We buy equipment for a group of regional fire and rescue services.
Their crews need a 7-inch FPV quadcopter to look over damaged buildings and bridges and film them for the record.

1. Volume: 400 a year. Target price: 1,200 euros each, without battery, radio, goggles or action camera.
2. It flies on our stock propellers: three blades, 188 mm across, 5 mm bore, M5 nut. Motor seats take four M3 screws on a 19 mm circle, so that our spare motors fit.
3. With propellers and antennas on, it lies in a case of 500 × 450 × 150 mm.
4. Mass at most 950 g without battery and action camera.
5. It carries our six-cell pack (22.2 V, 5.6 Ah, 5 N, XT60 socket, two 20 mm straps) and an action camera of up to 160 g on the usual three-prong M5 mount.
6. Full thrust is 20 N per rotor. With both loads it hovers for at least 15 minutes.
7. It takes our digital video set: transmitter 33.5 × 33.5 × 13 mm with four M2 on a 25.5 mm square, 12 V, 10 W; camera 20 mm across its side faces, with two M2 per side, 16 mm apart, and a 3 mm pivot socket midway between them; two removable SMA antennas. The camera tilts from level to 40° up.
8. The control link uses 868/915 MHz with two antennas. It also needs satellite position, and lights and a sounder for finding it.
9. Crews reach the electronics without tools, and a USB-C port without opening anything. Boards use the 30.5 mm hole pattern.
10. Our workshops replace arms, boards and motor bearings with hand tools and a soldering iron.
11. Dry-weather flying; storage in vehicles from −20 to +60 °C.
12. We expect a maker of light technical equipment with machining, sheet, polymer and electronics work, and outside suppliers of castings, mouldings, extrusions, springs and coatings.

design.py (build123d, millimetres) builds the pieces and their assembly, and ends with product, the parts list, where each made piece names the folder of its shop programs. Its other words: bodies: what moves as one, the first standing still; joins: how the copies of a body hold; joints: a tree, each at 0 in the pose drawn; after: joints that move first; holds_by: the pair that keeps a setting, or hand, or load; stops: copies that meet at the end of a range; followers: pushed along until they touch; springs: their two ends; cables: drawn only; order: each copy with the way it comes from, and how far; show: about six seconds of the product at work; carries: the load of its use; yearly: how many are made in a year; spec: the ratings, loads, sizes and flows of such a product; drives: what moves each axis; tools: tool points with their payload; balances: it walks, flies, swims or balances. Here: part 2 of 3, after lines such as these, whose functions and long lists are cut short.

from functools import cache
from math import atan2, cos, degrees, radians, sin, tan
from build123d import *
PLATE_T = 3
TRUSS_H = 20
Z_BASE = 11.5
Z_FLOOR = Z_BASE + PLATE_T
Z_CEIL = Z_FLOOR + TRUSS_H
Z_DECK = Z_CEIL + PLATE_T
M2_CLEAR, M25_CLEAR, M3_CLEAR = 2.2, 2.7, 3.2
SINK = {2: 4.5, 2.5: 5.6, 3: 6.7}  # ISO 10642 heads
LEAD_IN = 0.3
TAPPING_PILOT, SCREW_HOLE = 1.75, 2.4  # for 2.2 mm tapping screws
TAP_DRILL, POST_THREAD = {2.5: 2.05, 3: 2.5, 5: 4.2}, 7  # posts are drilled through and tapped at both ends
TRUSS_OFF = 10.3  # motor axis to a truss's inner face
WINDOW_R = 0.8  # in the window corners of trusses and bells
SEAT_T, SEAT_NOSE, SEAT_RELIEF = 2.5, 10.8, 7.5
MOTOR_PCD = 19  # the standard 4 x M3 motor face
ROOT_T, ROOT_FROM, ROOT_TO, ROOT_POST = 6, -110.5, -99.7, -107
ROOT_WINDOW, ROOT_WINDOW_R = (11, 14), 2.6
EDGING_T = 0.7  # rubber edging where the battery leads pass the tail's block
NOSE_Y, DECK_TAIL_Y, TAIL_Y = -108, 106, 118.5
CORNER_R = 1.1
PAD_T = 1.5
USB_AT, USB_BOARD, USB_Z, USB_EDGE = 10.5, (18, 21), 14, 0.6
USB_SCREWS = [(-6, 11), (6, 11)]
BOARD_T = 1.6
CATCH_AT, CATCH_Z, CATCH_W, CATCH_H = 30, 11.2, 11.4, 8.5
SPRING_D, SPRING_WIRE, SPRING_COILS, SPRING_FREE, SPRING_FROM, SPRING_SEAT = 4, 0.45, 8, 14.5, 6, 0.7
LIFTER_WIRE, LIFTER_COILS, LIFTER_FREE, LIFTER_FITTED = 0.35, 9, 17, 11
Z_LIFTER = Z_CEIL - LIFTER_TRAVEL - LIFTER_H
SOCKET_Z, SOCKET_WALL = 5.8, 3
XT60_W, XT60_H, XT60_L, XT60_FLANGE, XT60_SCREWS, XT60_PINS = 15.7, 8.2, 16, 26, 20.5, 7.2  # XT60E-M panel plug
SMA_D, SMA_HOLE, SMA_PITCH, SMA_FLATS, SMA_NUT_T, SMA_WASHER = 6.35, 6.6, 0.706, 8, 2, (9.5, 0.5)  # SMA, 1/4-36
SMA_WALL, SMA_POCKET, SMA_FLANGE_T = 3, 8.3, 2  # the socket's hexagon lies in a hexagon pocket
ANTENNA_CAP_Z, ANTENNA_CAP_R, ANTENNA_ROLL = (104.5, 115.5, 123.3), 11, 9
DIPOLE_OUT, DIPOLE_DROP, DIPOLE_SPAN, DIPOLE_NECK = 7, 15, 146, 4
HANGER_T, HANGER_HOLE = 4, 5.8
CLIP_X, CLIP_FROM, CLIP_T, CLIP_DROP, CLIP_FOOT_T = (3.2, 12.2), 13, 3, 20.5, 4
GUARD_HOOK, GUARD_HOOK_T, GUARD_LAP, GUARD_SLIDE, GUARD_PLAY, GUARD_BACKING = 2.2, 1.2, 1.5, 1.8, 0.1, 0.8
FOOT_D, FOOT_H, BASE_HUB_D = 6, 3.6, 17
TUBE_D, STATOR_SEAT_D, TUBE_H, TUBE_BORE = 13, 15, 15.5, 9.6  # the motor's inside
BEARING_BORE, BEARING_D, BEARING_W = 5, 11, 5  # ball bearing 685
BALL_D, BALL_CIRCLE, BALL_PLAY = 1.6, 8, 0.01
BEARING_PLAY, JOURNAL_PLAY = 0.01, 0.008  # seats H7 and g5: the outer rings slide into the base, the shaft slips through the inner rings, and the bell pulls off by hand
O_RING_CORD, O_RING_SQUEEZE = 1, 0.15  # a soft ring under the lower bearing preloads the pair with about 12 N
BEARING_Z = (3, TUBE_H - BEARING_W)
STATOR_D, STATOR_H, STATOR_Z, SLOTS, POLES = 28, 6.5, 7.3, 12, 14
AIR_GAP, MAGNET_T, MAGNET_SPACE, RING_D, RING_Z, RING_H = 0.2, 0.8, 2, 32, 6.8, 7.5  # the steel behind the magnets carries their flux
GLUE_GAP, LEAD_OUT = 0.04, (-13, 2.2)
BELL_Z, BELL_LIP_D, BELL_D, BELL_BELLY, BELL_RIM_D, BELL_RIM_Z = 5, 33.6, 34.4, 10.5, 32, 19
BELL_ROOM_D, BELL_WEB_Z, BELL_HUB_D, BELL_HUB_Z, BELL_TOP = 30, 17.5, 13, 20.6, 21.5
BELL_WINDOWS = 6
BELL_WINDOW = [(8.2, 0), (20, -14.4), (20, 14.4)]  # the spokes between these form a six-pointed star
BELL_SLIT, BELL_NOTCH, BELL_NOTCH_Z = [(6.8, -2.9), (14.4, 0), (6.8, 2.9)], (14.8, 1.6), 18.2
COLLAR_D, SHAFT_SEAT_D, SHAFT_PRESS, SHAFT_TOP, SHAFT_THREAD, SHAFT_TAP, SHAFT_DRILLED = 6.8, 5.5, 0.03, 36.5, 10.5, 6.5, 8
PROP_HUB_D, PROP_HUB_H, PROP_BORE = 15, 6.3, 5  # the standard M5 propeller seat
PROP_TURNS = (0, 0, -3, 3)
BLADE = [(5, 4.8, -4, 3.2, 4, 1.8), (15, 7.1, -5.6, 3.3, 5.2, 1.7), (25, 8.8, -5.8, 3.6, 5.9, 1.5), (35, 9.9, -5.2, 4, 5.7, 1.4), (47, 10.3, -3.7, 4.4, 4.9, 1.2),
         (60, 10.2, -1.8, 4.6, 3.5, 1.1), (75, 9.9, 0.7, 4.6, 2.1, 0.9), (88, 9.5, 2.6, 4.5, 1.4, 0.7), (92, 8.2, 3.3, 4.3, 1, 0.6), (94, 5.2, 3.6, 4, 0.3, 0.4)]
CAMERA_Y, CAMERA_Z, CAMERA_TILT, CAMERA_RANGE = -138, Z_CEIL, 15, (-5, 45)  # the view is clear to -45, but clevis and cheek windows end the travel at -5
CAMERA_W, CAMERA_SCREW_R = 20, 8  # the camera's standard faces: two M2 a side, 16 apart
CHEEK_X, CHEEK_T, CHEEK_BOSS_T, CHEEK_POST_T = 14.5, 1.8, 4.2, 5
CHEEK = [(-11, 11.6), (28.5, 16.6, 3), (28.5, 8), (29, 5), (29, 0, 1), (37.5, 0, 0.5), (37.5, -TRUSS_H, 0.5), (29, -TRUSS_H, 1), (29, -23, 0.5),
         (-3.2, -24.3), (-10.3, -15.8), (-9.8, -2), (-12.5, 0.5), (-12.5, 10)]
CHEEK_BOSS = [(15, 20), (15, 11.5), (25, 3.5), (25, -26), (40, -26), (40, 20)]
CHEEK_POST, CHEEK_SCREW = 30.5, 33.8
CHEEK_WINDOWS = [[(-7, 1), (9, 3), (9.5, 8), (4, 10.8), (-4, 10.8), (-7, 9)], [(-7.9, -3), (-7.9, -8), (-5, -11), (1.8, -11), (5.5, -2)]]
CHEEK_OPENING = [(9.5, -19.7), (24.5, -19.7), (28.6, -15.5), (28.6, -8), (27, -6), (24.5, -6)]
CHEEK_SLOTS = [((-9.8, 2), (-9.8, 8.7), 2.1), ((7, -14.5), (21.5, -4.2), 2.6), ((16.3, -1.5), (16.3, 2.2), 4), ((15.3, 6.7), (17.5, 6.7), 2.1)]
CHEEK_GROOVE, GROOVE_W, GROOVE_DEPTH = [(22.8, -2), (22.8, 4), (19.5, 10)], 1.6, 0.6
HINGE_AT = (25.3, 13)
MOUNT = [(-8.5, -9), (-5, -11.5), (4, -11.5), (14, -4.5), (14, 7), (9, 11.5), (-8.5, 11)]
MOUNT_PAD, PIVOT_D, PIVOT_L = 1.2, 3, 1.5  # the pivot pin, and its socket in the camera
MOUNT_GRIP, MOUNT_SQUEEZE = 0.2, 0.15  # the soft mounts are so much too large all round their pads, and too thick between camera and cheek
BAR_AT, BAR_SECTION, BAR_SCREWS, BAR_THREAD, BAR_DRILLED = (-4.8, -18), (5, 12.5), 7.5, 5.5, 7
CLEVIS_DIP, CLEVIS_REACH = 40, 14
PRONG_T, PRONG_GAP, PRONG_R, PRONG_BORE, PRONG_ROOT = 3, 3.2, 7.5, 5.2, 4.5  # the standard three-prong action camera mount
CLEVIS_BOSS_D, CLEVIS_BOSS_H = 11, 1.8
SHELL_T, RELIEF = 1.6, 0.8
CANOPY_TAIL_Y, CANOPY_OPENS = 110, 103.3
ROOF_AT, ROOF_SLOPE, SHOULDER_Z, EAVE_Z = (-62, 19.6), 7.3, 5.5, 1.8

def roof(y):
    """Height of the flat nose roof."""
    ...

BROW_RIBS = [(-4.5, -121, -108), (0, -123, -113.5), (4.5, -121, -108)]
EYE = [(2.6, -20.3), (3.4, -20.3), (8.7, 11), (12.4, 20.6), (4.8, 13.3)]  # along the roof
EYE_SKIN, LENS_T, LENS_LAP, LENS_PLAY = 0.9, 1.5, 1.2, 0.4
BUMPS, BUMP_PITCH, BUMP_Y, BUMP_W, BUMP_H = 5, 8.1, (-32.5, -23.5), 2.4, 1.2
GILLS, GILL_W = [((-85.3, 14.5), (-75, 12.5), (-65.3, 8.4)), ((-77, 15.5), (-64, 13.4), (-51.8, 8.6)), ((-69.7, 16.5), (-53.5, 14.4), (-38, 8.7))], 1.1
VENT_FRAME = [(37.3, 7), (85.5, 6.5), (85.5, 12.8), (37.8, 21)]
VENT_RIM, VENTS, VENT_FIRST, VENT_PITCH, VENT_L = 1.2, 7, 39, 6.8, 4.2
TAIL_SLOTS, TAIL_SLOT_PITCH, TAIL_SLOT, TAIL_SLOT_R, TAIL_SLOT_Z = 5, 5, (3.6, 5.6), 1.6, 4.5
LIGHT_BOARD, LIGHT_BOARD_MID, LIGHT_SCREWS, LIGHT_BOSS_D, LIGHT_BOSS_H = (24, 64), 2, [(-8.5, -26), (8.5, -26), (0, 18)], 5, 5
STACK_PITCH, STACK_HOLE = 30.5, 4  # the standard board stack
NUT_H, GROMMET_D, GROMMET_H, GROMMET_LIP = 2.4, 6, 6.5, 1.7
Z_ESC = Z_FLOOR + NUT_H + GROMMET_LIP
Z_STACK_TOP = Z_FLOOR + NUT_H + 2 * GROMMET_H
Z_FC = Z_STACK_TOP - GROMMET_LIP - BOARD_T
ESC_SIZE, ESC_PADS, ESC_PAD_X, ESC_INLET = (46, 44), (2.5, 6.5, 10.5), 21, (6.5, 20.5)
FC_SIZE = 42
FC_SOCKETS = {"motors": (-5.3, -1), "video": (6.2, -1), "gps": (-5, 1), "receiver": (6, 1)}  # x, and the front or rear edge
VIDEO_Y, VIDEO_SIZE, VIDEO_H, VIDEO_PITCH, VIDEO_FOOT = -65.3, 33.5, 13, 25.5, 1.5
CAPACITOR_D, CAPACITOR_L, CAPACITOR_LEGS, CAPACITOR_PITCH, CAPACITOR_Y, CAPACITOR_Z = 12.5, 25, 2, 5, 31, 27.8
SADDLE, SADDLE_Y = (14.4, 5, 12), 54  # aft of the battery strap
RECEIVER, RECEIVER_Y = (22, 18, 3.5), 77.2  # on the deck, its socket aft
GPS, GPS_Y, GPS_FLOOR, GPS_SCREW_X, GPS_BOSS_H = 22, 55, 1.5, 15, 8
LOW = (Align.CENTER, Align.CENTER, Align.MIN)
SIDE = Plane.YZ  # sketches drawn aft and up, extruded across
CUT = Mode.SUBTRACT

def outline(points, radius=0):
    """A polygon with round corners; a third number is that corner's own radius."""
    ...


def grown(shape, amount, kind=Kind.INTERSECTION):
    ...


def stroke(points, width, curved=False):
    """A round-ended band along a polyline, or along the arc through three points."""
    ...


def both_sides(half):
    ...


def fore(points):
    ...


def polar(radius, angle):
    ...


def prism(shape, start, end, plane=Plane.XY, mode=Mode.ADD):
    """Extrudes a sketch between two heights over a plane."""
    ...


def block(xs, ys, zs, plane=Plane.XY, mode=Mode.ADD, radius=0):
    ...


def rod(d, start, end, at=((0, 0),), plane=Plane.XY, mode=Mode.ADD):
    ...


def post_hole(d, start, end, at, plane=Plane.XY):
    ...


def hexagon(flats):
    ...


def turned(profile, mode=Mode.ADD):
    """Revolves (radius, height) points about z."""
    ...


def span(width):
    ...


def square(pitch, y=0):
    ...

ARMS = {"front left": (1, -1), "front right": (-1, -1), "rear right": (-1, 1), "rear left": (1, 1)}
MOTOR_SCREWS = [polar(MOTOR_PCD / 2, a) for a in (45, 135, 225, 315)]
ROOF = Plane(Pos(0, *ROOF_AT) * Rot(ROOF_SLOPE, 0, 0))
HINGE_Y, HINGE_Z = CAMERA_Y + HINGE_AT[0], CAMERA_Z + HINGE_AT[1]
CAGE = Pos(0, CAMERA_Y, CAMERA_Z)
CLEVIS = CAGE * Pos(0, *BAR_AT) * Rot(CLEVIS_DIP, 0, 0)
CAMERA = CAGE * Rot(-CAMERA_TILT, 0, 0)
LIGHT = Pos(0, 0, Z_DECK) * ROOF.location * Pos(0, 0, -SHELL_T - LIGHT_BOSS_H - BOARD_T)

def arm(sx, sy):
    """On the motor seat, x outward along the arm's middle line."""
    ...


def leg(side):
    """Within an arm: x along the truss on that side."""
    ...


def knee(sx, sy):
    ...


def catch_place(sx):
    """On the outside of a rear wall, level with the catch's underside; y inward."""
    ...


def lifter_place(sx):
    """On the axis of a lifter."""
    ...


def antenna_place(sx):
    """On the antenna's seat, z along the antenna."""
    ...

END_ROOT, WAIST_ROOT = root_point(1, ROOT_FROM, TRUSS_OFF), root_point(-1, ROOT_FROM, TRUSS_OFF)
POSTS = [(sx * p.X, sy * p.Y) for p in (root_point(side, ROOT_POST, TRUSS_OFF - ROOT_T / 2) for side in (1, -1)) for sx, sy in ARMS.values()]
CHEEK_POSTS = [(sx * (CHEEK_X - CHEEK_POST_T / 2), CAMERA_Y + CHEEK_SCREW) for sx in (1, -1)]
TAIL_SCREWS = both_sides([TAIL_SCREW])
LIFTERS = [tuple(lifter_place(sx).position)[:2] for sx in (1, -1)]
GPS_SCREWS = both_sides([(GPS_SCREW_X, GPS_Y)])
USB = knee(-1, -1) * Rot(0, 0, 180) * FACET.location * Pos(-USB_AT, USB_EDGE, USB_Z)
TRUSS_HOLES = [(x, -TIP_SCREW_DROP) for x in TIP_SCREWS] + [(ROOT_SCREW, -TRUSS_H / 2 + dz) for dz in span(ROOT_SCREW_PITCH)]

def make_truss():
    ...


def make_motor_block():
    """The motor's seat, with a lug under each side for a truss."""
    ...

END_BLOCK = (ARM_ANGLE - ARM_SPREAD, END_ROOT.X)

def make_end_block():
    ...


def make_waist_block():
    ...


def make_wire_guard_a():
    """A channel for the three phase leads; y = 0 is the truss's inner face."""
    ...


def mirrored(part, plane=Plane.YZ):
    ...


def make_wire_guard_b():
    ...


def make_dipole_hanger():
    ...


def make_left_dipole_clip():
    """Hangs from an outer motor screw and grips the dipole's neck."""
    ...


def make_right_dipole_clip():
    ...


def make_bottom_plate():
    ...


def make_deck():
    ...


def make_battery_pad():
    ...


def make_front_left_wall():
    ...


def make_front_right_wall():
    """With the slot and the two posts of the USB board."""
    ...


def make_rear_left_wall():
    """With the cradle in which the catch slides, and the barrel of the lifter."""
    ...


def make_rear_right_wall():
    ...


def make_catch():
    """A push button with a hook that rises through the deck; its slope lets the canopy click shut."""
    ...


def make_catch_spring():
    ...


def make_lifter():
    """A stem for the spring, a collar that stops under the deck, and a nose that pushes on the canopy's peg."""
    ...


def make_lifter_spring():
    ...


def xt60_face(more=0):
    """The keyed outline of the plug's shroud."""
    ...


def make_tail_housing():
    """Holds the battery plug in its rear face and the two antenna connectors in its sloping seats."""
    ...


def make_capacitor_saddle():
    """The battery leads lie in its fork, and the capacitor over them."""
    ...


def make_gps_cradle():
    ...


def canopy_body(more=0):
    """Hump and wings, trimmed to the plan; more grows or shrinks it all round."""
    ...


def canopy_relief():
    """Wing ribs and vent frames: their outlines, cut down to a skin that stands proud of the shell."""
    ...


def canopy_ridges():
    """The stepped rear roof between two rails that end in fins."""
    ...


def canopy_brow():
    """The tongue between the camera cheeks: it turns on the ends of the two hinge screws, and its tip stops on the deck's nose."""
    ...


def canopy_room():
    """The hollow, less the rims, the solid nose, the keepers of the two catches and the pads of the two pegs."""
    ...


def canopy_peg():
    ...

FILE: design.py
def make_canopy():
    peg = canopy_peg()
    with BuildPart() as canopy:
        add(canopy_body())
        add(canopy_relief())
        add(canopy_ridges())
        (y0, y1), z = BUMP_Y, roof(BUMP_Y[0])
        with BuildSketch() as bump:
            with BuildLine():
                ThreePointArc((y0, z - 0.1), ((y0 + y1) / 2, z + 0.2 + BUMP_H), (y1, z + 0.3))
                Polyline((y1, z + 0.3), (y1, z - 1), (y0, z - 1), (y0, z - 0.1))
            make_face(mode=Mode.ADD)
        for k in range(BUMPS):
            x = (k - BUMPS // 2) * BUMP_PITCH
            prism(bump.sketch, x - BUMP_W / 2, x + BUMP_W / 2, SIDE)
        add(canopy_room(), mode=CUT)
        add(canopy_brow())
        with Locations(*LIFTERS):
            add(peg)
        for x, y0, y1 in BROW_RIBS:
            prism(stroke([(x, y - ROOF_AT[0]) for y in (y0, y1)], 1.2), -0.5, 0.6, ROOF)
        # gills, louvred vents and tail slots
        for gill in GILLS:
            prism(stroke(gill, GILL_W, curved=True), -35, 35, SIDE, CUT)
        with BuildSketch() as vents:
            with Locations(*[(VENT_FIRST + VENT_L / 2 + k * VENT_PITCH, 15) for k in range(VENTS)]):
                Rectangle(VENT_L, 30)
            add(grown(outline(VENT_FRAME), -VENT_RIM), mode=Mode.INTERSECT)
        for x in (-35, 13):
            prism(vents.sketch, x, x + 22, SIDE, CUT)
        with BuildSketch() as slots:
            with Locations((0, TAIL_SLOT_Z)), GridLocations(TAIL_SLOT_PITCH, 0, TAIL_SLOTS, 1):
                RectangleRounded(*TAIL_SLOT, TAIL_SLOT_R)
        prism(slots.sketch, -CANOPY_TAIL_Y, SHELL_T - CANOPY_TAIL_Y, Plane.XZ, CUT)
        # eyes, each with a rebate for its lens
        for face in (outline(EYE), outline([(-x, y) for x, y in EYE])):
            prism(face, -3, 1, ROOF, CUT)
            prism(grown(face, LENS_LAP + LENS_PLAY, Kind.ARC), -3, -EYE_SKIN, ROOF, CUT)
        # posts of the light board
        rod(LIGHT_BOSS_D, -SHELL_T - LIGHT_BOSS_H, -1, LIGHT_SCREWS, ROOF)
        rod(TAPPING_PILOT, -SHELL_T - LIGHT_BOSS_H, -1.1, LIGHT_SCREWS, ROOF, CUT)
    return canopy.part


def make_lens():
    with BuildPart() as lens:
        prism(grown(outline(EYE), LENS_LAP, Kind.ARC), 0, LENS_T)
    return lens.part


def make_light_board():
    with BuildPart() as board:
        block(span(LIGHT_BOARD[0]), [LIGHT_BOARD_MID + y for y in span(LIGHT_BOARD[1])], (0, BOARD_T), radius=2)
        rod(SCREW_HOLE, 0, BOARD_T, LIGHT_SCREWS, mode=CUT)
    return board.part


# ---------------------------------------------------------------- camera cage
BAR_HOLES = [(BAR_AT[0] + dx, BAR_AT[1] + dz) for dx, dz in (polar(r, 90 + CLEVIS_DIP) for r in span(BAR_SCREWS))]
BAR_HALF = CHEEK_X - CHEEK_T
MOUNT_T = BAR_HALF - CAMERA_W / 2 + MOUNT_SQUEEZE
PRONGS_HALF = 1.5 * PRONG_T + PRONG_GAP


@cache
def make_left_cheek():
    """x = 0 is its outer face."""
    with BuildPart() as cheek:
        prism(outline(CHEEK_BOSS, CORNER_R), -CHEEK_BOSS_T, 0, SIDE)
        block((CHEEK_POST, 45), (-30, 30), (-CHEEK_POST_T, 0), SIDE)
        block((-20, 45), (-30, 30), (-CHEEK_T, 0), SIDE)
        prism(outline(CHEEK, CORNER_R), -CHEEK_POST_T, 0, SIDE, Mode.INTERSECT)
        for points in CHEEK_WINDOWS + [CHEEK_OPENING]:
            prism(outline(points, CORNER_R), -CHEEK_POST_T, 0, SIDE, CUT)
        for a, b, width in CHEEK_SLOTS:
            prism(stroke([a, b], width), -CHEEK_POST_T, 0, SIDE, CUT)
        prism(stroke(CHEEK_GROOVE, GROOVE_W), -GROOVE_DEPTH, 0, SIDE, CUT)
        rod(M25_CLEAR, -CHEEK_POST_T, 0, BAR_HOLES, SIDE, CUT)
        rod(3, -CHEEK_POST_T, 0, [HINGE_AT], SIDE, CUT)
        post_hole(2.5, -TRUSS_H, 0, [(-CHEEK_POST_T / 2, CHEEK_SCREW)])
    return cheek.part


def make_right_cheek():
    return mirrored(make_left_cheek())


@cache
def make_left_camera_mount():
    """A damper plate, its two pads pressed into the cheek's windows; the camera turns on its pin, and the screws clamp it in two arc slots. x = 0 lies on the camera."""
    t = BAR_HALF - CAMERA_W / 2
    with BuildPart() as mount:
        prism(outline(MOUNT, 1), 0, MOUNT_T, SIDE)
        for points in CHEEK_WINDOWS:
            prism(grown(outline(points, CORNER_R), MOUNT_GRIP), MOUNT_T, t + MOUNT_PAD, SIDE)
        chamfer(mount.edges().group_by(Axis.X)[-1], MOUNT_GRIP + LEAD_IN)
        rod(PIVOT_D - 0.2, -PIVOT_L, 0, plane=SIDE)
        chamfer(mount.edges().group_by(Axis.X)[0], 0.3)
        for up in (90, -90):
            arc = [polar(CAMERA_SCREW_R, up - tilt) for tilt in (CAMERA_RANGE[0] + 1, sum(CAMERA_RANGE) / 2, CAMERA_RANGE[1] - 1)]
            prism(stroke(arc, 2.3, curved=True), 0, t + MOUNT_PAD, SIDE, CUT)
    return mount.part


def make_right_camera_mount():
    return mirrored(make_left_camera_mount())


def make_clevis():
    """The cross bar of the cage, with three prongs along -y; the right one is tapped for the thumb screw."""
    eye = (-CLEVIS_REACH, 0)
    with BuildPart() as clevis:
        block(span(BAR_SECTION[0]), span(BAR_SECTION[1]), (-BAR_HALF, BAR_HALF), SIDE, radius=2)
        with BuildSketch() as prong:
            with BuildLine():
                root = (0, BAR_SECTION[1] / 2)
                flank = Line(root, (-CLEVIS_REACH + 0.67, PRONG_R - 0.03))
                ThreePointArc(flank @ 1, (-CLEVIS_REACH - PRONG_R, 0), ((flank @ 1).X, -(flank @ 1).Y))
                Polyline(((flank @ 1).X, -(flank @ 1).Y), (0, -root[1]), root)
            make_face()
        prism(prong.sketch, -PRONGS_HALF, PRONGS_HALF, SIDE)
        rod(CLEVIS_BOSS_D, -PRONGS_HALF - CLEVIS_BOSS_H, -PRONGS_HALF, [eye], SIDE)
        for x in (PRONG_T / 2, -PRONG_T / 2 - PRONG_GAP):
            block((-30, -PRONG_ROOT), (-10, 10), (x, x + PRONG_GAP), SIDE, CUT)
        rod(5, -BAR_HALF, 0, [eye], SIDE, CUT)
        rod(PRONG_BORE, -PRONG_T, BAR_HALF, [eye], SIDE, CUT)
        for d, depth in ((2.5, BAR_THREAD), (TAP_DRILL[2.5], BAR_DRILLED)):
            for x in (-BAR_HALF, BAR_HALF - depth):
                rod(d, x, x + depth, [(0, z) for z in span(BAR_SCREWS)], SIDE, CUT)
    return clevis.part


# ---------------------------------------------------------------- motor
BASE_D = MOTOR_PCD + FOOT_D
JOURNAL_Z = BEARING_Z[0] - O_RING_CORD + O_RING_SQUEEZE  # the washer seats on the shaft's end, so that only the O-ring loads the balls
TUBE_R, SEAT_R = (TUBE_D - GLUE_GAP) / 2, (BEARING_D + BEARING_PLAY) / 2
JOURNAL_R, HUB_SEAT_R, RING_SEAT_R = (BEARING_BORE - JOURNAL_PLAY) / 2, (SHAFT_SEAT_D + SHAFT_PRESS) / 2, (RING_D + GLUE_GAP) / 2
# Turned outlines as radius and height, each from its free end inward
BASE_TUBE = [(TUBE_R - LEAD_IN, TUBE_H), (TUBE_R, TUBE_H - LEAD_IN), (TUBE_R, STATOR_Z), (STATOR_SEAT_D / 2, STATOR_Z), (STATOR_SEAT_D / 2, FOOT_H)]
UPPER_SEAT = [(SEAT_R + LEAD_IN, TUBE_H), (SEAT_R, TUBE_H - LEAD_IN), (SEAT_R, BEARING_Z[1]), (TUBE_BORE / 2, BEARING_Z[1])]
LOWER_SEAT = [(SEAT_R + LEAD_IN, 0), (SEAT_R, LEAD_IN), (SEAT_R, BEARING_Z[0] + BEARING_W), (TUBE_BORE / 2, BEARING_Z[0] + BEARING_W)]
BELL_SKIRT = [(BELL_LIP_D / 2, BELL_Z), (BELL_D / 2, BELL_BELLY), (BELL_RIM_D / 2, BELL_RIM_Z)]  # an arc
BELL_CROWN = [(BELL_HUB_D / 2, BELL_TOP), (BELL_HUB_D / 2, BELL_HUB_Z), (BELL_ROOM_D / 2, BELL_RIM_Z + 0.6), BELL_SKIRT[-1]]
BELL_ROOM = [(RING_SEAT_R + LEAD_IN, BELL_Z), (RING_SEAT_R, BELL_Z + LEAD_IN), (RING_SEAT_R, RING_Z + RING_H), (BELL_ROOM_D / 2, RING_Z + RING_H), (BELL_ROOM_D / 2, BELL_WEB_Z)]
SHAFT_JOURNAL = [(JOURNAL_R - LEAD_IN, JOURNAL_Z), (JOURNAL_R, JOURNAL_Z + LEAD_IN), (JOURNAL_R, TUBE_H), (COLLAR_D / 2, TUBE_H), (COLLAR_D / 2, BELL_WEB_Z)]
SHAFT_NOSE = [(PROP_BORE / 2 - 0.6, SHAFT_TOP), (PROP_BORE / 2, SHAFT_TOP - 0.6), (PROP_BORE / 2, BELL_TOP - LEAD_IN), (HUB_SEAT_R, BELL_TOP - 0.8), (HUB_SEAT_R, BELL_WEB_Z)]


def make_motor_base():
    """Four tapped feet, and the tube that holds the stator outside and both bearings inside."""
    with BuildPart() as base:
        with BuildSketch() as feet:
            Circle(BASE_HUB_D / 2)
            for angle in (45, 135):
                SlotOverall(BASE_D, FOOT_D, rotation=angle)
            fillet(feet.vertices().filter_by(lambda v: abs(Vector(v).length - BASE_HUB_D / 2) < 0.01 and abs(v.Y) > 0.1), 1.6)
        extrude(amount=FOOT_H)
        turned([(0, TUBE_H), *BASE_TUBE, (0, FOOT_H)])
        turned([(0, 0), *LOWER_SEAT, *UPPER_SEAT[::-1], (0, TUBE_H)], CUT)
        rod(3, 0, FOOT_H, MOTOR_SCREWS, mode=CUT)
    return base.part


def make_bell():
    """Carries the magnet ring, and drives the propeller by the face of its hub."""
    bore = SHAFT_SEAT_D / 2
    with BuildPart() as bell:
        with BuildSketch(Plane.XZ):
            with BuildLine():
                ThreePointArc(*BELL_SKIRT)
                Polyline(*BELL_CROWN[::-1], (bore, BELL_TOP), (bore, BELL_WEB_Z), *BELL_ROOM[::-1], BELL_SKIRT[0])
            make_face()
        revolve(axis=Axis.Z)
        with BuildSketch() as window:
            add(outline(BELL_WINDOW))
            Circle(BELL_ROOM_D / 2 - 0.1, mode=Mode.INTERSECT)
            fillet(window.vertices(), WINDOW_R)
        for k in range(BELL_WINDOWS):
            between, along = (Plane(Rot(0, 0, 360 * turn / BELL_WINDOWS)) for turn in (k, k + 0.5))
            prism(window.sketch, BELL_WEB_Z, BELL_TOP, between, CUT)
            prism(outline(BELL_SLIT, WINDOW_R), BELL_WEB_Z, BELL_TOP, along, CUT)
            prism(stroke([(BELL_NOTCH[0], 0), (BELL_D, 0)], BELL_NOTCH[1]), BELL_NOTCH_Z, BELL_TOP, along, CUT)
    return bell.part


def make_motor_shaft():
    """Journal, collar, the bell's press seat, and the M5 end for the propeller."""
    with BuildPart() as shaft:
        turned([(0, JOURNAL_Z), *SHAFT_JOURNAL, *SHAFT_NOSE[::-1], (0, SHAFT_TOP)])
        rod(3, JOURNAL_Z, JOURNAL_Z + SHAFT_TAP, mode=CUT)
        rod(TAP_DRILL[3], JOURNAL_Z, JOURNAL_Z + SHAFT_DRILLED, mode=CUT)
    return shaft.part


@cache
def make_stator():
    with BuildPart() as stator:
        with BuildSketch():
            Circle(STATOR_D / 2)
            Circle(STATOR_D / 2 - 1, mode=CUT)
            with PolarLocations(STATOR_D / 2 - 0.5, SLOTS, 180 / SLOTS):
                Rectangle(3, 1.8, mode=CUT)
            with PolarLocations(10.4, SLOTS):
                Rectangle(6, 2.6)
            Circle(8)
            Circle(TUBE_D / 2, mode=CUT)
        extrude(amount=STATOR_H)
    return stator.part


def make_winding():
    """Twelve coils, the ring of crossovers under them, and the sleeve where the phase leads leave."""
    with BuildPart() as coil:
        prism(outline([(8.3, -1.9), (12.7, -3.05), (12.7, 3.05), (8.3, 1.9)]), -2, STATOR_H + 2)
        fillet(coil.edges().filter_by(lambda e: abs(e.tangent_at(0.5).X) > 0.5), 1.5)
        block((8, 13), span(2.6), (0, STATOR_H), mode=CUT)
    with BuildPart() as winding:
        with PolarLocations(0, SLOTS):
            add(coil.part)
        turned([(8.6, -2.4), (10, -2.4), (10, -1.2), (8.6, -1.2)])
        block((LEAD_OUT[0], -9.2), span(6.6), (LEAD_OUT[1] - 1.3 - STATOR_Z, LEAD_OUT[1] + 1.3 - STATOR_Z))
        block((-12, -9.2), span(3), (LEAD_OUT[1] - STATOR_Z, -1))
    return winding.part


def make_magnet_ring():
    """A steel ring lined with fourteen arc magnets."""
    face = STATOR_D / 2 + AIR_GAP
    with BuildPart() as ring:
        with BuildSketch():
            Circle(RING_D / 2)
            Circle(face, mode=CUT)
            with PolarLocations(face, POLES):
                Rectangle(2 * MAGNET_T, MAGNET_SPACE, mode=CUT)
        extrude(amount=RING_H)
    return ring.part


def make_bearing_inner():
    with BuildPart() as ring:
        turned([(BEARING_BORE / 2, 0), (3.45, 0), (3.45, BEARING_W), (BEARING_BORE / 2, BEARING_W)])
        with Locations((0, 0, BEARING_W / 2)):
            Torus(BALL_CIRCLE / 2, BALL_D / 2 + BALL_PLAY, mode=CUT)
    return ring.part


def make_bearing_outer():
    with BuildPart() as ring:
        turned([(3.5, 0.3), (4.6, 0.3), (4.6, 0), (BEARING_D / 2, 0), (BEARING_D / 2, BEARING_W), (4.6, BEARING_W), (4.6, BEARING_W - 0.3), (3.5, BEARING_W - 0.3)])
        with Locations((0, 0, BEARING_W / 2)):
            Torus(BALL_CIRCLE / 2, BALL_D / 2)
    return ring.part


def make_o_ring():
    with BuildPart() as ring:
        Torus((BEARING_BORE + O_RING_CORD) / 2, O_RING_CORD / 2)
    return ring.part

def aerofoil(r, lead, trail, z, rise, t):
    at = lambda f, up: (r, lead + (trail - lead) * f, z + rise * (0.5 - f) + up * t)
    upper = Edge.make_spline([at(0, 0), at(0.08, 0.42), at(0.35, 0.75), at(0.7, 0.52), at(1, 0)], parameters=[0, 0.12, 0.37, 0.7, 1])
    lower = Edge.make_spline([at(1, 0), at(0.7, -0.1), at(0.35, -0.25), at(0.08, -0.25), at(0, 0)], parameters=[0, 0.3, 0.63, 0.88, 1])
    return Face(Wire([upper, lower]))


@cache
def make_propeller_ccw():
    with BuildPart() as blade:
        loft([aerofoil(*row) for row in BLADE])
    with BuildPart() as propeller:
        Cylinder(PROP_HUB_D / 2, PROP_HUB_H, align=LOW)
        chamfer(propeller.edges().group_by(Axis.Z)[-1], LEAD_IN)
        with PolarLocations(0, 3, -90):
            add(blade.part)
        rod(PROP_BORE + 0.05, 0, PROP_HUB_H, mode=CUT)
    return propeller.part


def make_propeller_cw():
    return mirrored(make_propeller_ccw())


# ---------------------------------------------------------------- bought units
CAMERA_BACK, LENS_FRONT = 5, 17


def make_camera():
    """It looks along -y; the origin is midway between its side screws."""
    with BuildPart() as camera:
        block(span(17), span(20), (-CAMERA_BACK, 6), Plane.XZ, radius=2)
        block((-3, 3), span(21), span(CAMERA_W), SIDE, radius=2.5)
        with BuildSketch() as hood:
            Circle(11.3)
            RectangleRounded(19, 22.6, 1, mode=Mode.INTERSECT)
        prism(hood.sketch, 4, LENS_FRONT, Plane.XZ)
        chamfer(camera.edges().group_by(Axis.Y)[0], 0.7)
        prism(grown(hood.sketch, -1), LENS_FRONT - 0.6, LENS_FRONT, Plane.XZ, CUT)
        for x in (-CAMERA_W / 2, CAMERA_W / 2 - 3):
            rod(2, x, x + 3, [(0, z) for z in span(2 * CAMERA_SCREW_R)], SIDE, CUT)
            rod(PIVOT_D, x, x + 3, plane=SIDE, mode=CUT)
    return camera.part


def make_camera_glass():
    with BuildPart() as glass:
        with BuildSketch(Plane.XZ):
            with BuildLine():
                ThreePointArc((0, 2.1), (5, 1.7), (10.3, 0.4))
                Polyline((10.3, 0.4), (10.3, 0), (0, 0), (0, 2.1))
            make_face()
        revolve(axis=Axis.Z)
        block(span(17), span(22), (0, 3), mode=Mode.INTERSECT)
        for r in (2.5, 5.5):
            turned([(r, 1.2), (r + 0.4, 1.2), (r + 0.4, 3), (r, 3)], CUT)
    return glass.part


def make_video_unit():
    half, top = VIDEO_SIZE / 2, VIDEO_FOOT + VIDEO_H
    with BuildPart() as unit:
        block(span(VIDEO_SIZE), span(VIDEO_SIZE), (VIDEO_FOOT, top), radius=3)
        rod(5, 0, VIDEO_FOOT, square(VIDEO_PITCH))
        with Locations((0, 0, top)), GridLocations(3, 0, 9, 1):
            Box(1.5, 24, 3, mode=CUT)
        block(span(8.4), (half - 1, half), (9, 12), mode=CUT)
        rod(2, 0, 6, square(VIDEO_PITCH), mode=CUT)
    return unit.part


def make_speed_controller():
    """Twenty-four switches, half of them under the heat spreader, with motor pads at both sides and the battery pads aft."""
    w, l = ESC_SIZE
    with BuildPart() as esc:
        block(span(w), span(l), (0, BOARD_T), radius=3)
        block(span(36), span(23), (BOARD_T, BOARD_T + 1.6), radius=1)
        with Locations((0, 0, -0.5)), GridLocations(6.2, 12, 6, 2):
            Box(5, 6, 1)
        with Locations(*[(sx * ESC_PAD_X, sy * y, BOARD_T) for sx, sy in ARMS.values() for y in ESC_PADS]):
            Box(3.6, 3, 2.2, align=LOW)
        with Locations(*[(x, y, BOARD_T) for x, y in both_sides([ESC_INLET])]):
            Box(9.5, 3, 3.6, align=LOW)
        block([FC_SOCKETS["motors"][0] + x for x in span(10)], (-l / 2, 4.3 - l / 2), (BOARD_T, BOARD_T + 2.9))
        rod(STACK_HOLE, 0, BOARD_T, square(STACK_PITCH), mode=CUT)
    return esc.part


def make_flight_controller():
    with BuildPart() as board:
        block(span(FC_SIZE), span(FC_SIZE), (0, BOARD_T), radius=3)
        rod(STACK_HOLE, 0, BOARD_T, square(STACK_PITCH), mode=CUT)
    return board.part


def make_usb_board():
    with BuildPart() as board:
        block(span(USB_BOARD[0]), (0, USB_BOARD[1]), (0, BOARD_T), radius=1)
        rod(SCREW_HOLE, 0, BOARD_T, USB_SCREWS, mode=CUT)
    return board.part


def make_grommet():
    with BuildPart() as grommet:
        r, neck, z = GROMMET_D / 2, STACK_HOLE / 2, GROMMET_LIP + BOARD_T
        turned([(1.5, 0), (r, 0), (r, GROMMET_LIP), (neck, GROMMET_LIP), (neck, z), (r, z), (r, GROMMET_H), (1.5, GROMMET_H)])
    return grommet.part


def make_edging():
    """In the end block's window, with a lip on each face."""
    web = ROOT_T * cos(radians(END_BLOCK[0]))
    with BuildSketch() as window:
        RectangleRounded(*ROOT_WINDOW, ROOT_WINDOW_R)
    with BuildPart() as edging:
        prism(window.sketch, -EDGING_T, web, Plane.XZ)
        for y in (-EDGING_T - 0.15, web):
            prism(grown(window.sketch, EDGING_T, Kind.ARC), y, y + EDGING_T, Plane.XZ)
        prism(grown(window.sketch, -EDGING_T, Kind.ARC), -1, web + 1, Plane.XZ, CUT)
    return edging.part


def make_capacitor():
    with BuildPart() as can:
        rod(CAPACITOR_D, CAPACITOR_LEGS, CAPACITOR_LEGS + CAPACITOR_L)
        fillet(can.edges().filter_by(GeomType.CIRCLE), 0.8)
        rod(0.6, 0, CAPACITOR_LEGS, [(x, 0) for x in span(CAPACITOR_PITCH)])
    return can.part


def make_receiver():
    w, l, h = RECEIVER
    with BuildPart() as receiver:
        block(span(w), span(l), (0, 1.2), radius=1)
        block(span(14), (-3, 5), (1.2, h - 0.5))
        block((4.5, 10.5), (-l / 2, 4.2 - l / 2), (1.2, h))
        rod(2, 1.2, h - 0.5, both_sides([(8.5, 7)]))
    return receiver.part


def make_gps():
    with BuildPart() as gps:
        block(span(GPS), span(GPS), (0, 4), radius=1)
        block(span(18), span(18), (4, 8), radius=1.5)
        rod(2, 8, 8.5, [(0, 1.5)])
    return gps.part


def make_battery_plug():
    """z points out of the tail, from the flange's face."""
    with BuildPart() as plug:
        prism(xt60_face(), SOCKET_WALL - XT60_L + 4, SOCKET_WALL)
        prism(outline(both_sides([(9.3, -XT60_H / 2), (XT60_FLANGE / 2, -1.3), (XT60_FLANGE / 2, 1.3), (9.3, XT60_H / 2)])), -3, 0)
        prism(xt60_face(-0.8), -4.5, SOCKET_WALL, mode=CUT)
        rod(2.5, -3, 0, [(x, 0) for x in span(XT60_SCREWS)], mode=CUT)
        rod(4, -XT60_L, 0, [(x, 0) for x in span(XT60_PINS)], mode=CUT)
    return plug.part


def make_battery_pin():
    with BuildPart() as pin:
        turned([(0, SOCKET_WALL - XT60_L), (2, SOCKET_WALL - XT60_L), (2, -4.5), (1.75, -4.5), (1.75, 1.5), (1.4, 2), (0.7, 2), (0.7, -1), (0, -1)])
    return pin.part


SMA_TAIL, SMA_OUT = -7.5, 8


def make_antenna_socket():
    with BuildPart() as socket:
        rod(2.4, SMA_TAIL, -SMA_WALL)
        prism(hexagon(SMA_FLATS), -SMA_WALL - SMA_FLANGE_T, -SMA_WALL)
        rod(SMA_D, -SMA_WALL, SMA_OUT)
    return socket.part


def make_antenna_nut():
    with BuildPart() as nut:
        prism(hexagon(SMA_FLATS), 0, SMA_NUT_T)
        turned([(0, 0), (4.7, 0), (4.7, SMA_NUT_T - 0.5), (4, SMA_NUT_T), (0, SMA_NUT_T)], Mode.INTERSECT)
        Hole(SMA_D / 2)
    return nut.part


def make_antenna_plug():
    with BuildPart() as plug:
        prism(hexagon(SMA_FLATS), 3, 10.5)
        rod(7.6, 10.5, 12)
        rod(SMA_D, 3, SMA_OUT, mode=CUT)
    return plug.part


def make_antenna():
    """Boot, stem and the faceted cap."""
    (foot, belt, top), r = ANTENNA_CAP_Z, ANTENNA_CAP_R
    with BuildPart() as antenna:
        loft([Pos(0, 0, z) * outline([(-a, -a), (a, -a), (a, a), (-a, a)]) for z, a in ((foot, 1.9), (belt, r + 0.1), (top, r / 2))], ruled=True)
        prism(outline([polar(r, 90 * k) for k in range(4)]), foot, top, mode=Mode.INTERSECT)
        turned([(0, 12), (3.2, 12), (3.2, 19), (2.9, 19.3), (2.9, 22), (2.7, 22.3), (2.1, 33), (1.8, 33.5), (1.8, foot), (0, foot)])
    return antenna.part


DIPOLE_STUB = 9


def make_dipole():
    """Along z; its feed leaves along -x."""
    tip, neck = DIPOLE_SPAN / 2, DIPOLE_NECK / 2
    half = [(3, 2), (2.8, 7), (neck + 0.2, 11.5), (neck, 11.5), (neck, 17), (0.65, 17.5), (0.65, tip - 11.5), (1.9, tip - 10.5), (1.9, tip - 0.8), (1.1, tip), (0, tip)]
    with BuildPart() as dipole:
        turned(fore(half[::-1]) + half)
        rod(3.6, -DIPOLE_STUB, 0, plane=SIDE)
    return dipole.part


# ---------------------------------------------------------------- standard parts
def screw(d, length, head, key):
    """head: (radius, height) points from the shank to the top; key: the hexagon socket across flats."""
    top = head[-1][1]
    with BuildPart() as part:
        turned([(0, -length), (0.38 * d, -length), (d / 2, 0.12 * d - length), *head, (0, top)])
        prism(hexagon(key), top - 0.35 * d, top, mode=CUT)
    return part.part


def button_screw(d, length):
    r, k, key = {2.5: (2.35, 1.4, 1.5), 3: (2.85, 1.65, 2)}[d]
    return screw(d, length, [(d / 2, 0), (r, 0), (r, 0.15 * k), (0.9 * r, 0.42 * k), (0.7 * r, 0.76 * k), (0.45 * r, k)], key)


def sunk_screw(d, length):
    return screw(d, length, [(d / 2, (d - SINK[d]) / 2), (SINK[d] / 2, 0)], {2: 1.3, 2.5: 1.5, 3: 2}[d])


def make_camera_screw():
    return screw(2, 6, [(1, 0), (1.9, 0), (1.9, 1.8), (1.75, 2)], 1.5)


def tapping_screw(length):
    with BuildPart() as part:
        turned([(0, -length), (0.2, -length), (1.1, 1.75 - length), (1.1, 0), (2.1, 0), (2.1, 1), (1.4, 1.8), (0, 1.8)])
        with Locations((0, 0, 1.8)):
            Box(2.2, 0.5, 2, mode=CUT)
            Box(0.5, 2.2, 2, mode=CUT)
    return part.part


def nut(d, flats, height, collar=0, flange=0):
    with BuildPart() as part:
        prism(hexagon(flats), 0, height)
        turned([(0, 0), (flats / 2, 0), (0.58 * flats, 0.34), (0.58 * flats, height - 0.34), (flats / 2, height), (0, height)], Mode.INTERSECT)
        if collar:
            turned([(0, height), (0.475 * flats, height), (0.4 * flats, height + collar), (0, height + collar)])
        if flange:
            turned([(0, 0), (flange / 2, 0), (flange / 2, 0.6), (flats / 2, 1.3), (0, 1.3)])
        Hole(d / 2)
    return part.part


def sleeve(bore, d, start, end):
    with BuildPart() as part:
        turned([(bore / 2, start), (d / 2, start), (d / 2, end), (bore / 2, end)])
    return part.part


# ---------------------------------------------------------------- where the copies stand
FLIP, OUTWARD = Rot(180, 0, 0), {1: Rot(0, 90, 0), -1: Rot(0, -90, 0)}
SEATS = [arm(*signs) for signs in ARMS.values()]
CROSSWISE = [sx * sy for sx, sy in ARMS.values()]  # the side of each arm on which its crosswise truss stands
LEGS = [(seat, side * cross) for seat, cross in zip(SEATS, CROSSWISE) for side in (1, -1)]
AXES = [Pos(seat.position) for seat in SEATS]
PROPELLERS = [axis * Pos(0, 0, BELL_TOP) * Rot(0, 0, turn) for axis, turn in zip(AXES, PROP_TURNS)]


def upright(seat, side, off, t=PLATE_T):
    """A flat piece stood along a truss, its inner face off from the motor axis."""
    return seat * leg(side) * Pos(0, side * off + (t if side > 0 else 0)) * Rot(90, 0, 0)


def leg_screws(seat, side, holes, off=TRUSS_OFF + PLATE_T):
    return [seat * leg(side) * Pos(x, side * off, z) * Rot(-90 * side, 0, 0) for x, z in holes]


HANGER_LEGS = LEGS[4::2]
SOCKET = Pos(0, TAIL_Y - SOCKET_WALL, Z_FLOOR + SOCKET_Z) * Rot(-90, 0, 0)
SPRINGS = [catch_place(sx) * Pos(0, SPRING_FROM, CATCH_H / 2) * Rot(-90, 0, 0) for sx in (1, -1)]
LIFTER_SEATS = [lifter_place(sx) * Pos(0, 0, Z_LIFTER) for sx in (1, -1)]
STACK = [Pos(x, y) for x, y in square(STACK_PITCH)]

if __name__ == "__main__":
    truss, motor_block, end_block, waist_block = make_truss(), make_motor_block(), make_end_block(), make_waist_block()
    guard_a, guard_b, hanger, dipole = make_wire_guard_a(), make_wire_guard_b(), make_dipole_hanger(), make_dipole()
    base, bell, shaft, stator, winding, ring = make_motor_base(), make_bell(), make_motor_shaft(), make_stator(), make_winding(), make_magnet_ring()
    inner, outer, ccw, cw = make_bearing_inner(), make_bearing_outer(), make_propeller_ccw(), make_propeller_cw()
    catch, spring, lens, grommet, pin = make_catch(), make_catch_spring(), make_lens(), make_grommet(), make_battery_pin()
    socket, socket_nut, plug, antenna = make_antenna_socket(), make_antenna_nut(), make_antenna_plug(), make_antenna()
    lifter, lifter_spring, o_ring, socket_washer = make_lifter(), make_lifter_spring(), make_o_ring(), sleeve(SMA_HOLE, SMA_WASHER[0], 0, SMA_WASHER[1])
    m3x6, m3x8, m3x10, m25x6 = (button_screw(*size) for size in ((3, 6), (3, 8), (3, 10), (2.5, 6)))
    sunk3, sunk25, sunk2, stack_screw = (sunk_screw(*size) for size in ((3, 8), (2.5, 8), (2, 8), (3, 25)))
    camera_screw, tapping, long_tapping, washer, insert = make_camera_screw(), tapping_screw(6.5), tapping_screw(9.5), sleeve(3.2, 7, 0, 0.5), sleeve(2, 3, -4, 0)
    prop_nut, plain_nut, lock_nut = nut(5, 8, 5, 1.6, 10.5), nut(3, 5.5, NUT_H), nut(3, 5.5, NUT_H, 1.6)
    assembly = Compound(children=[
        Pos(0, 0, Z_BASE) * make_bottom_plate(),  # Bottom plate-1
        Pos(0, 0, Z_CEIL) * make_deck(),  # Deck-1
        Pos(0, 0, Z_BASE - PAD_T) * make_battery_pad(),  # Battery pad-1
        *[Rot(0, 0, turn) * Pos(0, END_ROOT.Y, Z_FLOOR) * end_block for turn in (180, 0)],  # End block
        *[Rot(0, 0, turn) * Pos(0, WAIST_ROOT.X, Z_FLOOR) * waist_block for turn in (-90, 90)],  # Waist block
        Pos(0, END_ROOT.Y, Z_FLOOR + TRUSS_H / 2) * make_edging(),  # Cable grommet-1
        *[upright(seat, side, TRUSS_OFF) * truss for seat, side in LEGS],  # Truss
        *[seat * motor_block for seat in SEATS],  # Motor block
        *[at * m3x8 for seat, side in LEGS for at in leg_screws(seat, side, TRUSS_HOLES[2:])],  # Root screw
        *[at * m3x6 for seat, side in LEGS[:4] + LEGS[5::2] for at in leg_screws(seat, side, TRUSS_HOLES[:2])],  # Tip screw
        *[at * m3x10 for seat, side in HANGER_LEGS for at in leg_screws(seat, side, TRUSS_HOLES[:2], TRUSS_OFF + PLATE_T + HANGER_T)],  # Hanger screw
        *[Pos(*p, Z_BASE) * FLIP * sunk3 for p in POSTS],  # Floor screw
        *[Pos(*p, Z_DECK) * sunk3 for p in POSTS],  # Deck screw
        *[seat * leg(-1) * Pos(0, -TRUSS_OFF) * guard_a for seat in SEATS[1::2]],  # Wire guard A
        *[seat * leg(1) * Pos(0, TRUSS_OFF) * guard_b for seat in SEATS[0::2]],  # Wire guard B
        *[upright(seat, side, TRUSS_OFF + PLATE_T, HANGER_T) * hanger for seat, side in HANGER_LEGS],  # Dipole hanger
        SEATS[2] * make_right_dipole_clip(),  # Right dipole clip-1
        SEATS[3] * make_left_dipole_clip(),  # Left dipole clip-1
        *[seat * Pos(DIPOLE_OUT, 0, -DIPOLE_DROP) * Rot(90, 0, 0) * dipole for seat in SEATS[2:]],  # Dipole
        *[seat * base for seat in SEATS],  # Motor base
        *[seat * Pos(0, 0, STATOR_Z) * stator for seat in SEATS],  # Stator
        *[seat * Pos(0, 0, STATOR_Z) * winding for seat in SEATS],  # Winding
        *[axis * Pos(0, 0, z) * outer for axis in AXES for z in BEARING_Z],  # Bearing outer ring
        *[axis * Pos(0, 0, z) * inner for axis in AXES for z in BEARING_Z],  # Bearing inner ring
        *[axis * shaft for axis in AXES],  # Motor shaft
        *[axis * bell for axis in AXES],  # Bell
        *[axis * Pos(0, 0, RING_Z) * ring for axis in AXES],  # Magnet ring
        *[axis * Pos(0, 0, (JOURNAL_Z + BEARING_Z[0]) / 2) * o_ring for axis in AXES],  # Preload ring
        *[axis * Pos(0, 0, JOURNAL_Z - 0.5) * washer for axis in AXES],  # Shaft washer
        *[axis * Pos(0, 0, JOURNAL_Z - 0.5) * FLIP * m3x6 for axis in AXES],  # Shaft screw
        *[seat * Pos(*p, -SEAT_T) * FLIP * m3x6 for k, seat in enumerate(SEATS) for p in MOTOR_SCREWS if k < 2 or p[0] < 0 or p[1] * CROSSWISE[k] > 0],  # Motor screw
        *[seat * Pos(MOTOR_SCREWS[0][0], -cross * MOTOR_SCREWS[0][1], -SEAT_T - CLIP_FOOT_T) * FLIP * m3x10 for seat, cross in HANGER_LEGS],  # Clip screw
        *[at * ccw for at in PROPELLERS[0::2]],  # Propeller CCW
        *[at * cw for at in PROPELLERS[1::2]],  # Propeller CW
        *[axis * Pos(0, 0, BELL_TOP + PROP_HUB_H) * prop_nut for axis in AXES],  # Propeller nut
        knee(1, -1) * make_front_left_wall(),  # Front left wall-1
        knee(-1, -1) * make_front_right_wall(),  # Front right wall-1
        knee(1, 1) * make_rear_left_wall(),  # Rear left wall-1
        knee(-1, 1) * make_rear_right_wall(),  # Rear right wall-1
        *[catch_place(sx) * catch for sx in (1, -1)],  # Catch
        *[at * spring for at in SPRINGS],  # Catch spring
        *[at * lifter for at in LIFTER_SEATS],  # Lifter
        *[at * Pos(0, 0, -LIFTER_FITTED) * lifter_spring for at in LIFTER_SEATS],  # Lifter spring
        Pos(0, TAIL_Y, Z_FLOOR) * make_tail_housing(),  # Tail housing-1
        *[Pos(*p, Z_FLOOR) * FLIP * insert for p in TAIL_SCREWS],  # Tail insert
        *[Pos(*p, Z_BASE) * FLIP * sunk2 for p in TAIL_SCREWS],  # Tail screw
        SOCKET * make_battery_plug(),  # Battery plug-1
        *[SOCKET * Pos(x, 0) * pin for x in span(XT60_PINS)],  # Battery pin
        *[SOCKET * Pos(x, 0, SOCKET_WALL) * m25x6 for x in span(XT60_SCREWS)],  # Plug screw
        *[antenna_place(sx) * socket for sx in (1, -1)],  # Antenna socket
        *[antenna_place(sx) * socket_washer for sx in (1, -1)],  # Antenna washer
        *[antenna_place(sx) * Pos(0, 0, SMA_WASHER[1]) * socket_nut for sx in (1, -1)],  # Antenna nut
        *[antenna_place(sx) * plug for sx in (1, -1)],  # Antenna plug
        *[antenna_place(sx) * Rot(0, 0, sx * ANTENNA_ROLL) * antenna for sx in (1, -1)],  # Antenna
        CAGE * Pos(CHEEK_X, 0) * make_left_cheek(),  # Left cheek-1
        CAGE * Pos(-CHEEK_X, 0) * make_right_cheek(),  # Right cheek-1
        CAGE * Pos(CAMERA_W / 2, 0) * make_left_camera_mount(),  # Left camera mount-1
        CAGE * Pos(-CAMERA_W / 2, 0) * make_right_camera_mount(),  # Right camera mount-1
        CLEVIS * make_clevis(),  # Clevis-1
        *[CAGE * Pos(sx * CHEEK_X, *p) * OUTWARD[sx] * m25x6 for sx in (1, -1) for p in BAR_HOLES],  # Clevis screw
        *[at * sunk25 for p in CHEEK_POSTS for at in (Pos(*p, Z_BASE) * FLIP, Pos(*p, Z_DECK))],  # Cheek screw
        CAMERA * make_camera(),  # Camera-1
        CAMERA * Rot(90, 0, 0) * Pos(0, 0, LENS_FRONT - 0.6) * make_camera_glass(),  # Camera glass-1
        *[CAMERA * Pos(sx * (BAR_HALF + MOUNT_PAD), 0, z) * OUTWARD[sx] * camera_screw for sx in (1, -1) for z in span(2 * CAMERA_SCREW_R)],  # Camera screw
        Pos(0, 0, Z_DECK) * make_canopy(),  # Canopy-1
        *[Pos(0, 0, Z_DECK) * ROOF.location * at * lens for at in (Pos(0, 0, -EYE_SKIN - LENS_T), Pos(0, 0, -EYE_SKIN) * Rot(0, 180, 0))],  # Lens
        LIGHT * make_light_board(),  # Light board-1
        *[LIGHT * Pos(*p) * FLIP * tapping for p in LIGHT_SCREWS],  # Light screw
        *[Pos(sx * CHEEK_X, HINGE_Y, HINGE_Z) * OUTWARD[sx] * m3x10 for sx in (1, -1)],  # Hinge screw
        *[at * Pos(0, 0, Z_BASE) * FLIP * stack_screw for at in STACK],  # Stack screw
        *[at * Pos(0, 0, Z_FLOOR) * plain_nut for at in STACK],  # Stack nut
        *[at * way * grommet for way in (Pos(0, 0, Z_FLOOR + NUT_H), Pos(0, 0, Z_STACK_TOP) * FLIP) for at in STACK],  # Grommet
        *[at * Pos(0, 0, Z_STACK_TOP) * lock_nut for at in STACK],  # Stack lock nut
        Pos(0, 0, Z_ESC) * make_speed_controller(),  # Speed controller-1
        Pos(0, 0, Z_FC) * make_flight_controller(),  # Flight controller-1
        Pos(0, CAPACITOR_Y, CAPACITOR_Z) * Rot(-90, 0, 0) * make_capacitor(),  # Capacitor-1
        Pos(0, SADDLE_Y, Z_FLOOR) * make_capacitor_saddle(),  # Capacitor saddle-1
        Pos(0, VIDEO_Y, Z_FLOOR) * make_video_unit(),  # Video unit-1
        *[Pos(*p, Z_BASE) * FLIP * sunk2 for p in square(VIDEO_PITCH, VIDEO_Y)],  # Video screw
        Pos(0, RECEIVER_Y, Z_DECK) * Rot(0, 0, 180) * make_receiver(),  # Receiver-1
        USB * make_usb_board(),  # USB board-1
        *[USB * Pos(*p, BOARD_T) * tapping for p in USB_SCREWS],  # USB screw
        Pos(0, GPS_Y, Z_DECK) * make_gps_cradle(),  # GPS cradle-1
        Pos(0, GPS_Y, Z_DECK + GPS_FLOOR) * make_gps(),  # GPS-1
        *[Pos(*p, Z_CEIL) * FLIP * long_tapping for p in GPS_SCREWS],  # GPS screw
    ])

# ---------------------------------------------------------------- product
CARBON, NYLON, ANODISED = ("phenolic laminate", "#3b3b3d plastic"), ("PA12", "#2e2e30 plastic"), ("aluminium 7075-T6", "#2b2b2e anodised")
MADE = {
    **dict.fromkeys(["Bottom plate", "Deck", "Dipole hanger"], CARBON),
    **dict.fromkeys(["End block", "Waist block", "Motor block", "Left cheek", "Right cheek", "Clevis", "Motor base", "Bell"], ANODISED),
    **dict.fromkeys(["Canopy", "Front left wall", "Front right wall", "Rear left wall", "Rear right wall", "Catch", "Tail housing", "GPS cradle", "Wire guard A", "Wire guard B",
                     "Left dipole clip", "Right dipole clip", "Lifter", "Capacitor saddle"], NYLON),
    **dict.fromkeys(["Left camera mount", "Right camera mount"], ("TPU", "black rubber")),
    **dict.fromkeys(["Flight controller", "Light board", "USB board"], ("FR4", "black plastic")),
    "Motor shaft": ("stainless steel 303", "stainless steel"),
    **dict.fromkeys(["Catch spring", "Lifter spring"], ("stainless steel 304", "stainless steel")),
    "Truss": ("aluminium 7075-T6", "#3b3b3d anodised"),
    "Lens": ("acrylic", "#e01010 plastic"),
    "Battery pad": ("rubber", "black rubber"),
}
SCREWS = {
    "Root screw": "ISO7380 M3x8", "Tip screw": "ISO7380 M3x6", "Hanger screw": "ISO7380 M3x10", "Motor screw": "ISO7380 M3x6", "Clip screw": "ISO7380 M3x10",
    "Shaft screw": "ISO7380 M3x6", "Shaft washer": "ISO7089 M3", "Floor screw": "ISO10642 M3x8", "Deck screw": "ISO10642 M3x8", "Cheek screw": "ISO10642 M2.5x8",
    "Tail screw": "ISO10642 M2x8", "Video screw": "ISO10642 M2x8", "Stack screw": "ISO10642 M3x25", "Stack nut": "ISO4032 M3", "Stack lock nut": "ISO10511 M3",
    "Plug screw": "ISO7380 M2.5x6", "Clevis screw": "ISO7380 M2.5x6", "Hinge screw": "ISO7380 M3x10", "Camera screw": "ISO4762 M2x6",
    "Light screw": "TAPPING 2.2x6.5", "USB screw": "TAPPING 2.2x6.5", "GPS screw": "TAPPING 2.2x9.5",
}


def thread(d, pitch, start, end, male=False):
    return {"male": male, "d": d, "pitch": pitch, "from": list(start), "to": list(end)}


def unit(name, material, finish, grams, *threads):
    return {"bought": name, "material": material, "finish": finish, "grams": grams, **({"threads": list(threads)} if threads else {})}


STATOR = "wound stator of frameless brushless motor 2806.5, 12 slots, 1400 rpm/V, 25 V 50 A"
CAMERA_UNIT = "FPV camera, 1/1.3 inch sensor, 155 degree lens"
PLUG = "XT60E-M panel plug, 60 A"
ANTENNA = "5.8 GHz circular-polarised antenna with SMA plug"
BOUGHT = {
    "Stator": unit(STATOR, "steel", "#39483c paint", 15),
    "Winding": unit(STATOR, "copper", "copper", 10),
    "Magnet ring": unit("rotor of frameless brushless motor 2806.5, steel ring with 14 N52H arc magnets", "steel", "nickel", 9),
    "Bearing outer ring": {"bought": "BEARING 685"},
    "Bearing inner ring": {"bought": "BEARING 685"},
    "Preload ring": {"bought": f"ORING {BEARING_BORE}x{O_RING_CORD}", "material": "silicone"},
    "Tail insert": {"bought": "INSERT M2x4"},
    "Propeller CCW": unit("three-blade propeller, 188 mm, 4.3 inch pitch, counter-clockwise", "PC", "#555557 plastic", 8.5),
    "Propeller CW": unit("three-blade propeller, 188 mm, 4.3 inch pitch, clockwise", "PC", "#555557 plastic", 8.5),
    "Propeller nut": unit("flanged nylon-insert lock nut M5", "steel", "blackened steel", 1.4, thread(5, 0.8, (0, 0, 0), (0, 0, 5))),
    "Camera": unit(CAMERA_UNIT, "aluminium", "#242426 paint", 15, *[thread(2, 0.4, (sx * CAMERA_W / 2, 0, z), (sx * (CAMERA_W / 2 - 3), 0, z)) for sx in (1, -1) for z in span(2 * CAMERA_SCREW_R)]),
    "Camera glass": unit(CAMERA_UNIT, "glass", "#14161c plastic", 1),
    "Video unit": unit("digital HD video transmitter 5.8 GHz, 7.4 to 26 V, 10 W", "aluminium", "#46484c paint", 16, *[thread(2, 0.4, (*p, 0), (*p, 6)) for p in square(VIDEO_PITCH)]),
    "Speed controller": unit("four-in-one brushless motor driver (ESC), 6S 25 V, 4 x 55 A", "FR4", "#1c2a44 plastic", 20),
    "Capacitor": unit("low-ESR electrolytic capacitor 1000 uF 35 V", "aluminium", "black plastic", 5),
    "Receiver": unit("dual 868/915 MHz control receiver, 4.5 to 5.5 V 0.1 A", "FR4", "#1c2a44 plastic", 3),
    "GPS": unit("satellite receiver with patch antenna, 3.6 to 5.5 V 0.05 A", "ceramic", "#c9b8a0 plastic", 12),
    "Grommet": unit("silicone damping grommet M3", "silicone", "#2a6fd0 rubber", 0.15),
    "Cable grommet": unit("rubber grommet strip, cut to length", "rubber", "black rubber", 0.3),
    "Battery plug": unit(PLUG, "PA6", "black plastic", 2, *[thread(2.5, 0.45, (x, 0, 0), (x, 0, -3)) for x in span(XT60_SCREWS)]),
    "Battery pin": unit(PLUG, "brass", "gold", 1.3),
    "Antenna socket": unit("SMA bulkhead socket with hexagon flange, on a coaxial lead", "brass", "gold", 3, thread(SMA_D, SMA_PITCH, (0, 0, -SMA_WALL), (0, 0, SMA_OUT), True)),
    "Antenna washer": unit("SMA toothed lock washer 1/4 inch", "brass", "gold", 0.15),
    "Antenna nut": unit("SMA nut 1/4-36", "brass", "gold", 0.4, thread(SMA_D, SMA_PITCH, (0, 0, 0), (0, 0, SMA_NUT_T))),
    "Antenna plug": unit(ANTENNA, "brass", "gold", 2.5, thread(SMA_D, SMA_PITCH, (0, 0, 3), (0, 0, SMA_OUT))),
    "Antenna": unit(ANTENNA, "ABS", "#2a2a2c plastic", 9),
    "Dipole": unit("868/915 MHz T dipole antenna", "TPE", "black plastic", 3.5),
}


def copies(name, *numbers):
    return [f"{name}-{n}" for n in numbers]


def run(name, first, count):
    return copies(name, *range(first, first + count))


def toward(place, way=(0, 0, 1)):
    """A direction of a place's own, in the product's frame."""
    return list((place * Pos(*way)).position - place.position)


def put(names, way=None, travel=30):
    return {"put": names, **({"from": list(way), "travel": travel} if way else {})}


UP, DOWN, LEFT, RIGHT, AHEAD, AFT = (0, 0, 1), (0, 0, -1), (1, 0, 0), (-1, 0, 0), (0, -1, 0), (0, 1, 0)
PROPELLER_COPIES = ["Propeller CCW-1", "Propeller CW-1", "Propeller CCW-2", "Propeller CW-2"]
GUARD_COPIES = ["Wire guard B-1", "Wire guard A-1", "Wire guard B-2", "Wire guard A-2"]
CLIP_COPIES = ["Right dipole clip-1", "Left dipole clip-1"]
ROTORS = [f"{name} rotor" for name in ARMS]
SIDES = {"Left": 1, "Right": -1}


def leg_out(k):
    seat, side = LEGS[k]
    return toward(seat * leg(side), (0, side, 0))

def arm_steps(k):
    """Bell, motor and arm, each built on the bench; k counts the arms from 0."""
    n, rear = k + 1, k - 1
    rings = [[f"Bearing outer ring-{i}", f"Bearing inner ring-{i}"] for i in (2 * n - 1, 2 * n)]
    bell = [put([f"Bell-{n}"]), put([f"Magnet ring-{n}"], DOWN), put([f"Motor shaft-{n}"], DOWN, 40)]
    motor = [put([f"Motor base-{n}"]), put(rings[0], DOWN), put(rings[1], UP), put([f"Stator-{n}", f"Winding-{n}"], UP), put([f"@bell {n}"], UP),
             put([f"Preload ring-{n}"], DOWN), put([f"Shaft washer-{n}"], DOWN), put([f"Shaft screw-{n}"], DOWN)]
    steps = [put([f"Motor block-{n}"]), put([f"@motor {n}"], UP), put(run("Motor screw", *((4 * k + 1, 4) if k < 2 else (3 * k + 3, 3))), DOWN)]
    steps += [put([f"Truss-{2 * n}"], leg_out(2 * k + 1)), put(run("Tip screw", 4 * k + 3 if k < 2 else 2 * k + 5, 2), leg_out(2 * k + 1)), put([f"Truss-{2 * n - 1}"], leg_out(2 * k))]
    if k < 2:
        steps += [put(run("Tip screw", 4 * k + 1, 2), leg_out(2 * k))]
    else:
        along = toward(SEATS[k], (0, CROSSWISE[k], 0))
        steps += [put([CLIP_COPIES[k - 2]], DOWN), put([f"Clip screw-{rear}"], DOWN), put([f"Dipole-{rear}"], along, 70), put([f"Dipole hanger-{rear}"], along, 70),
                  put(run("Hanger screw", 2 * rear - 1, 2), leg_out(2 * k))]
    seat, side = LEGS[2 * k + 1]
    steps += [{"put": [GUARD_COPIES[k]], "path": [toward(seat * leg(side), move) for move in ((-GUARD_SLIDE, 0, 0), (0, -9 * side, 0))]}]
    return [{"group": f"bell {n}", "steps": bell}, {"group": f"motor {n}", "steps": motor}, {"group": f"arm {n}", "steps": steps}]
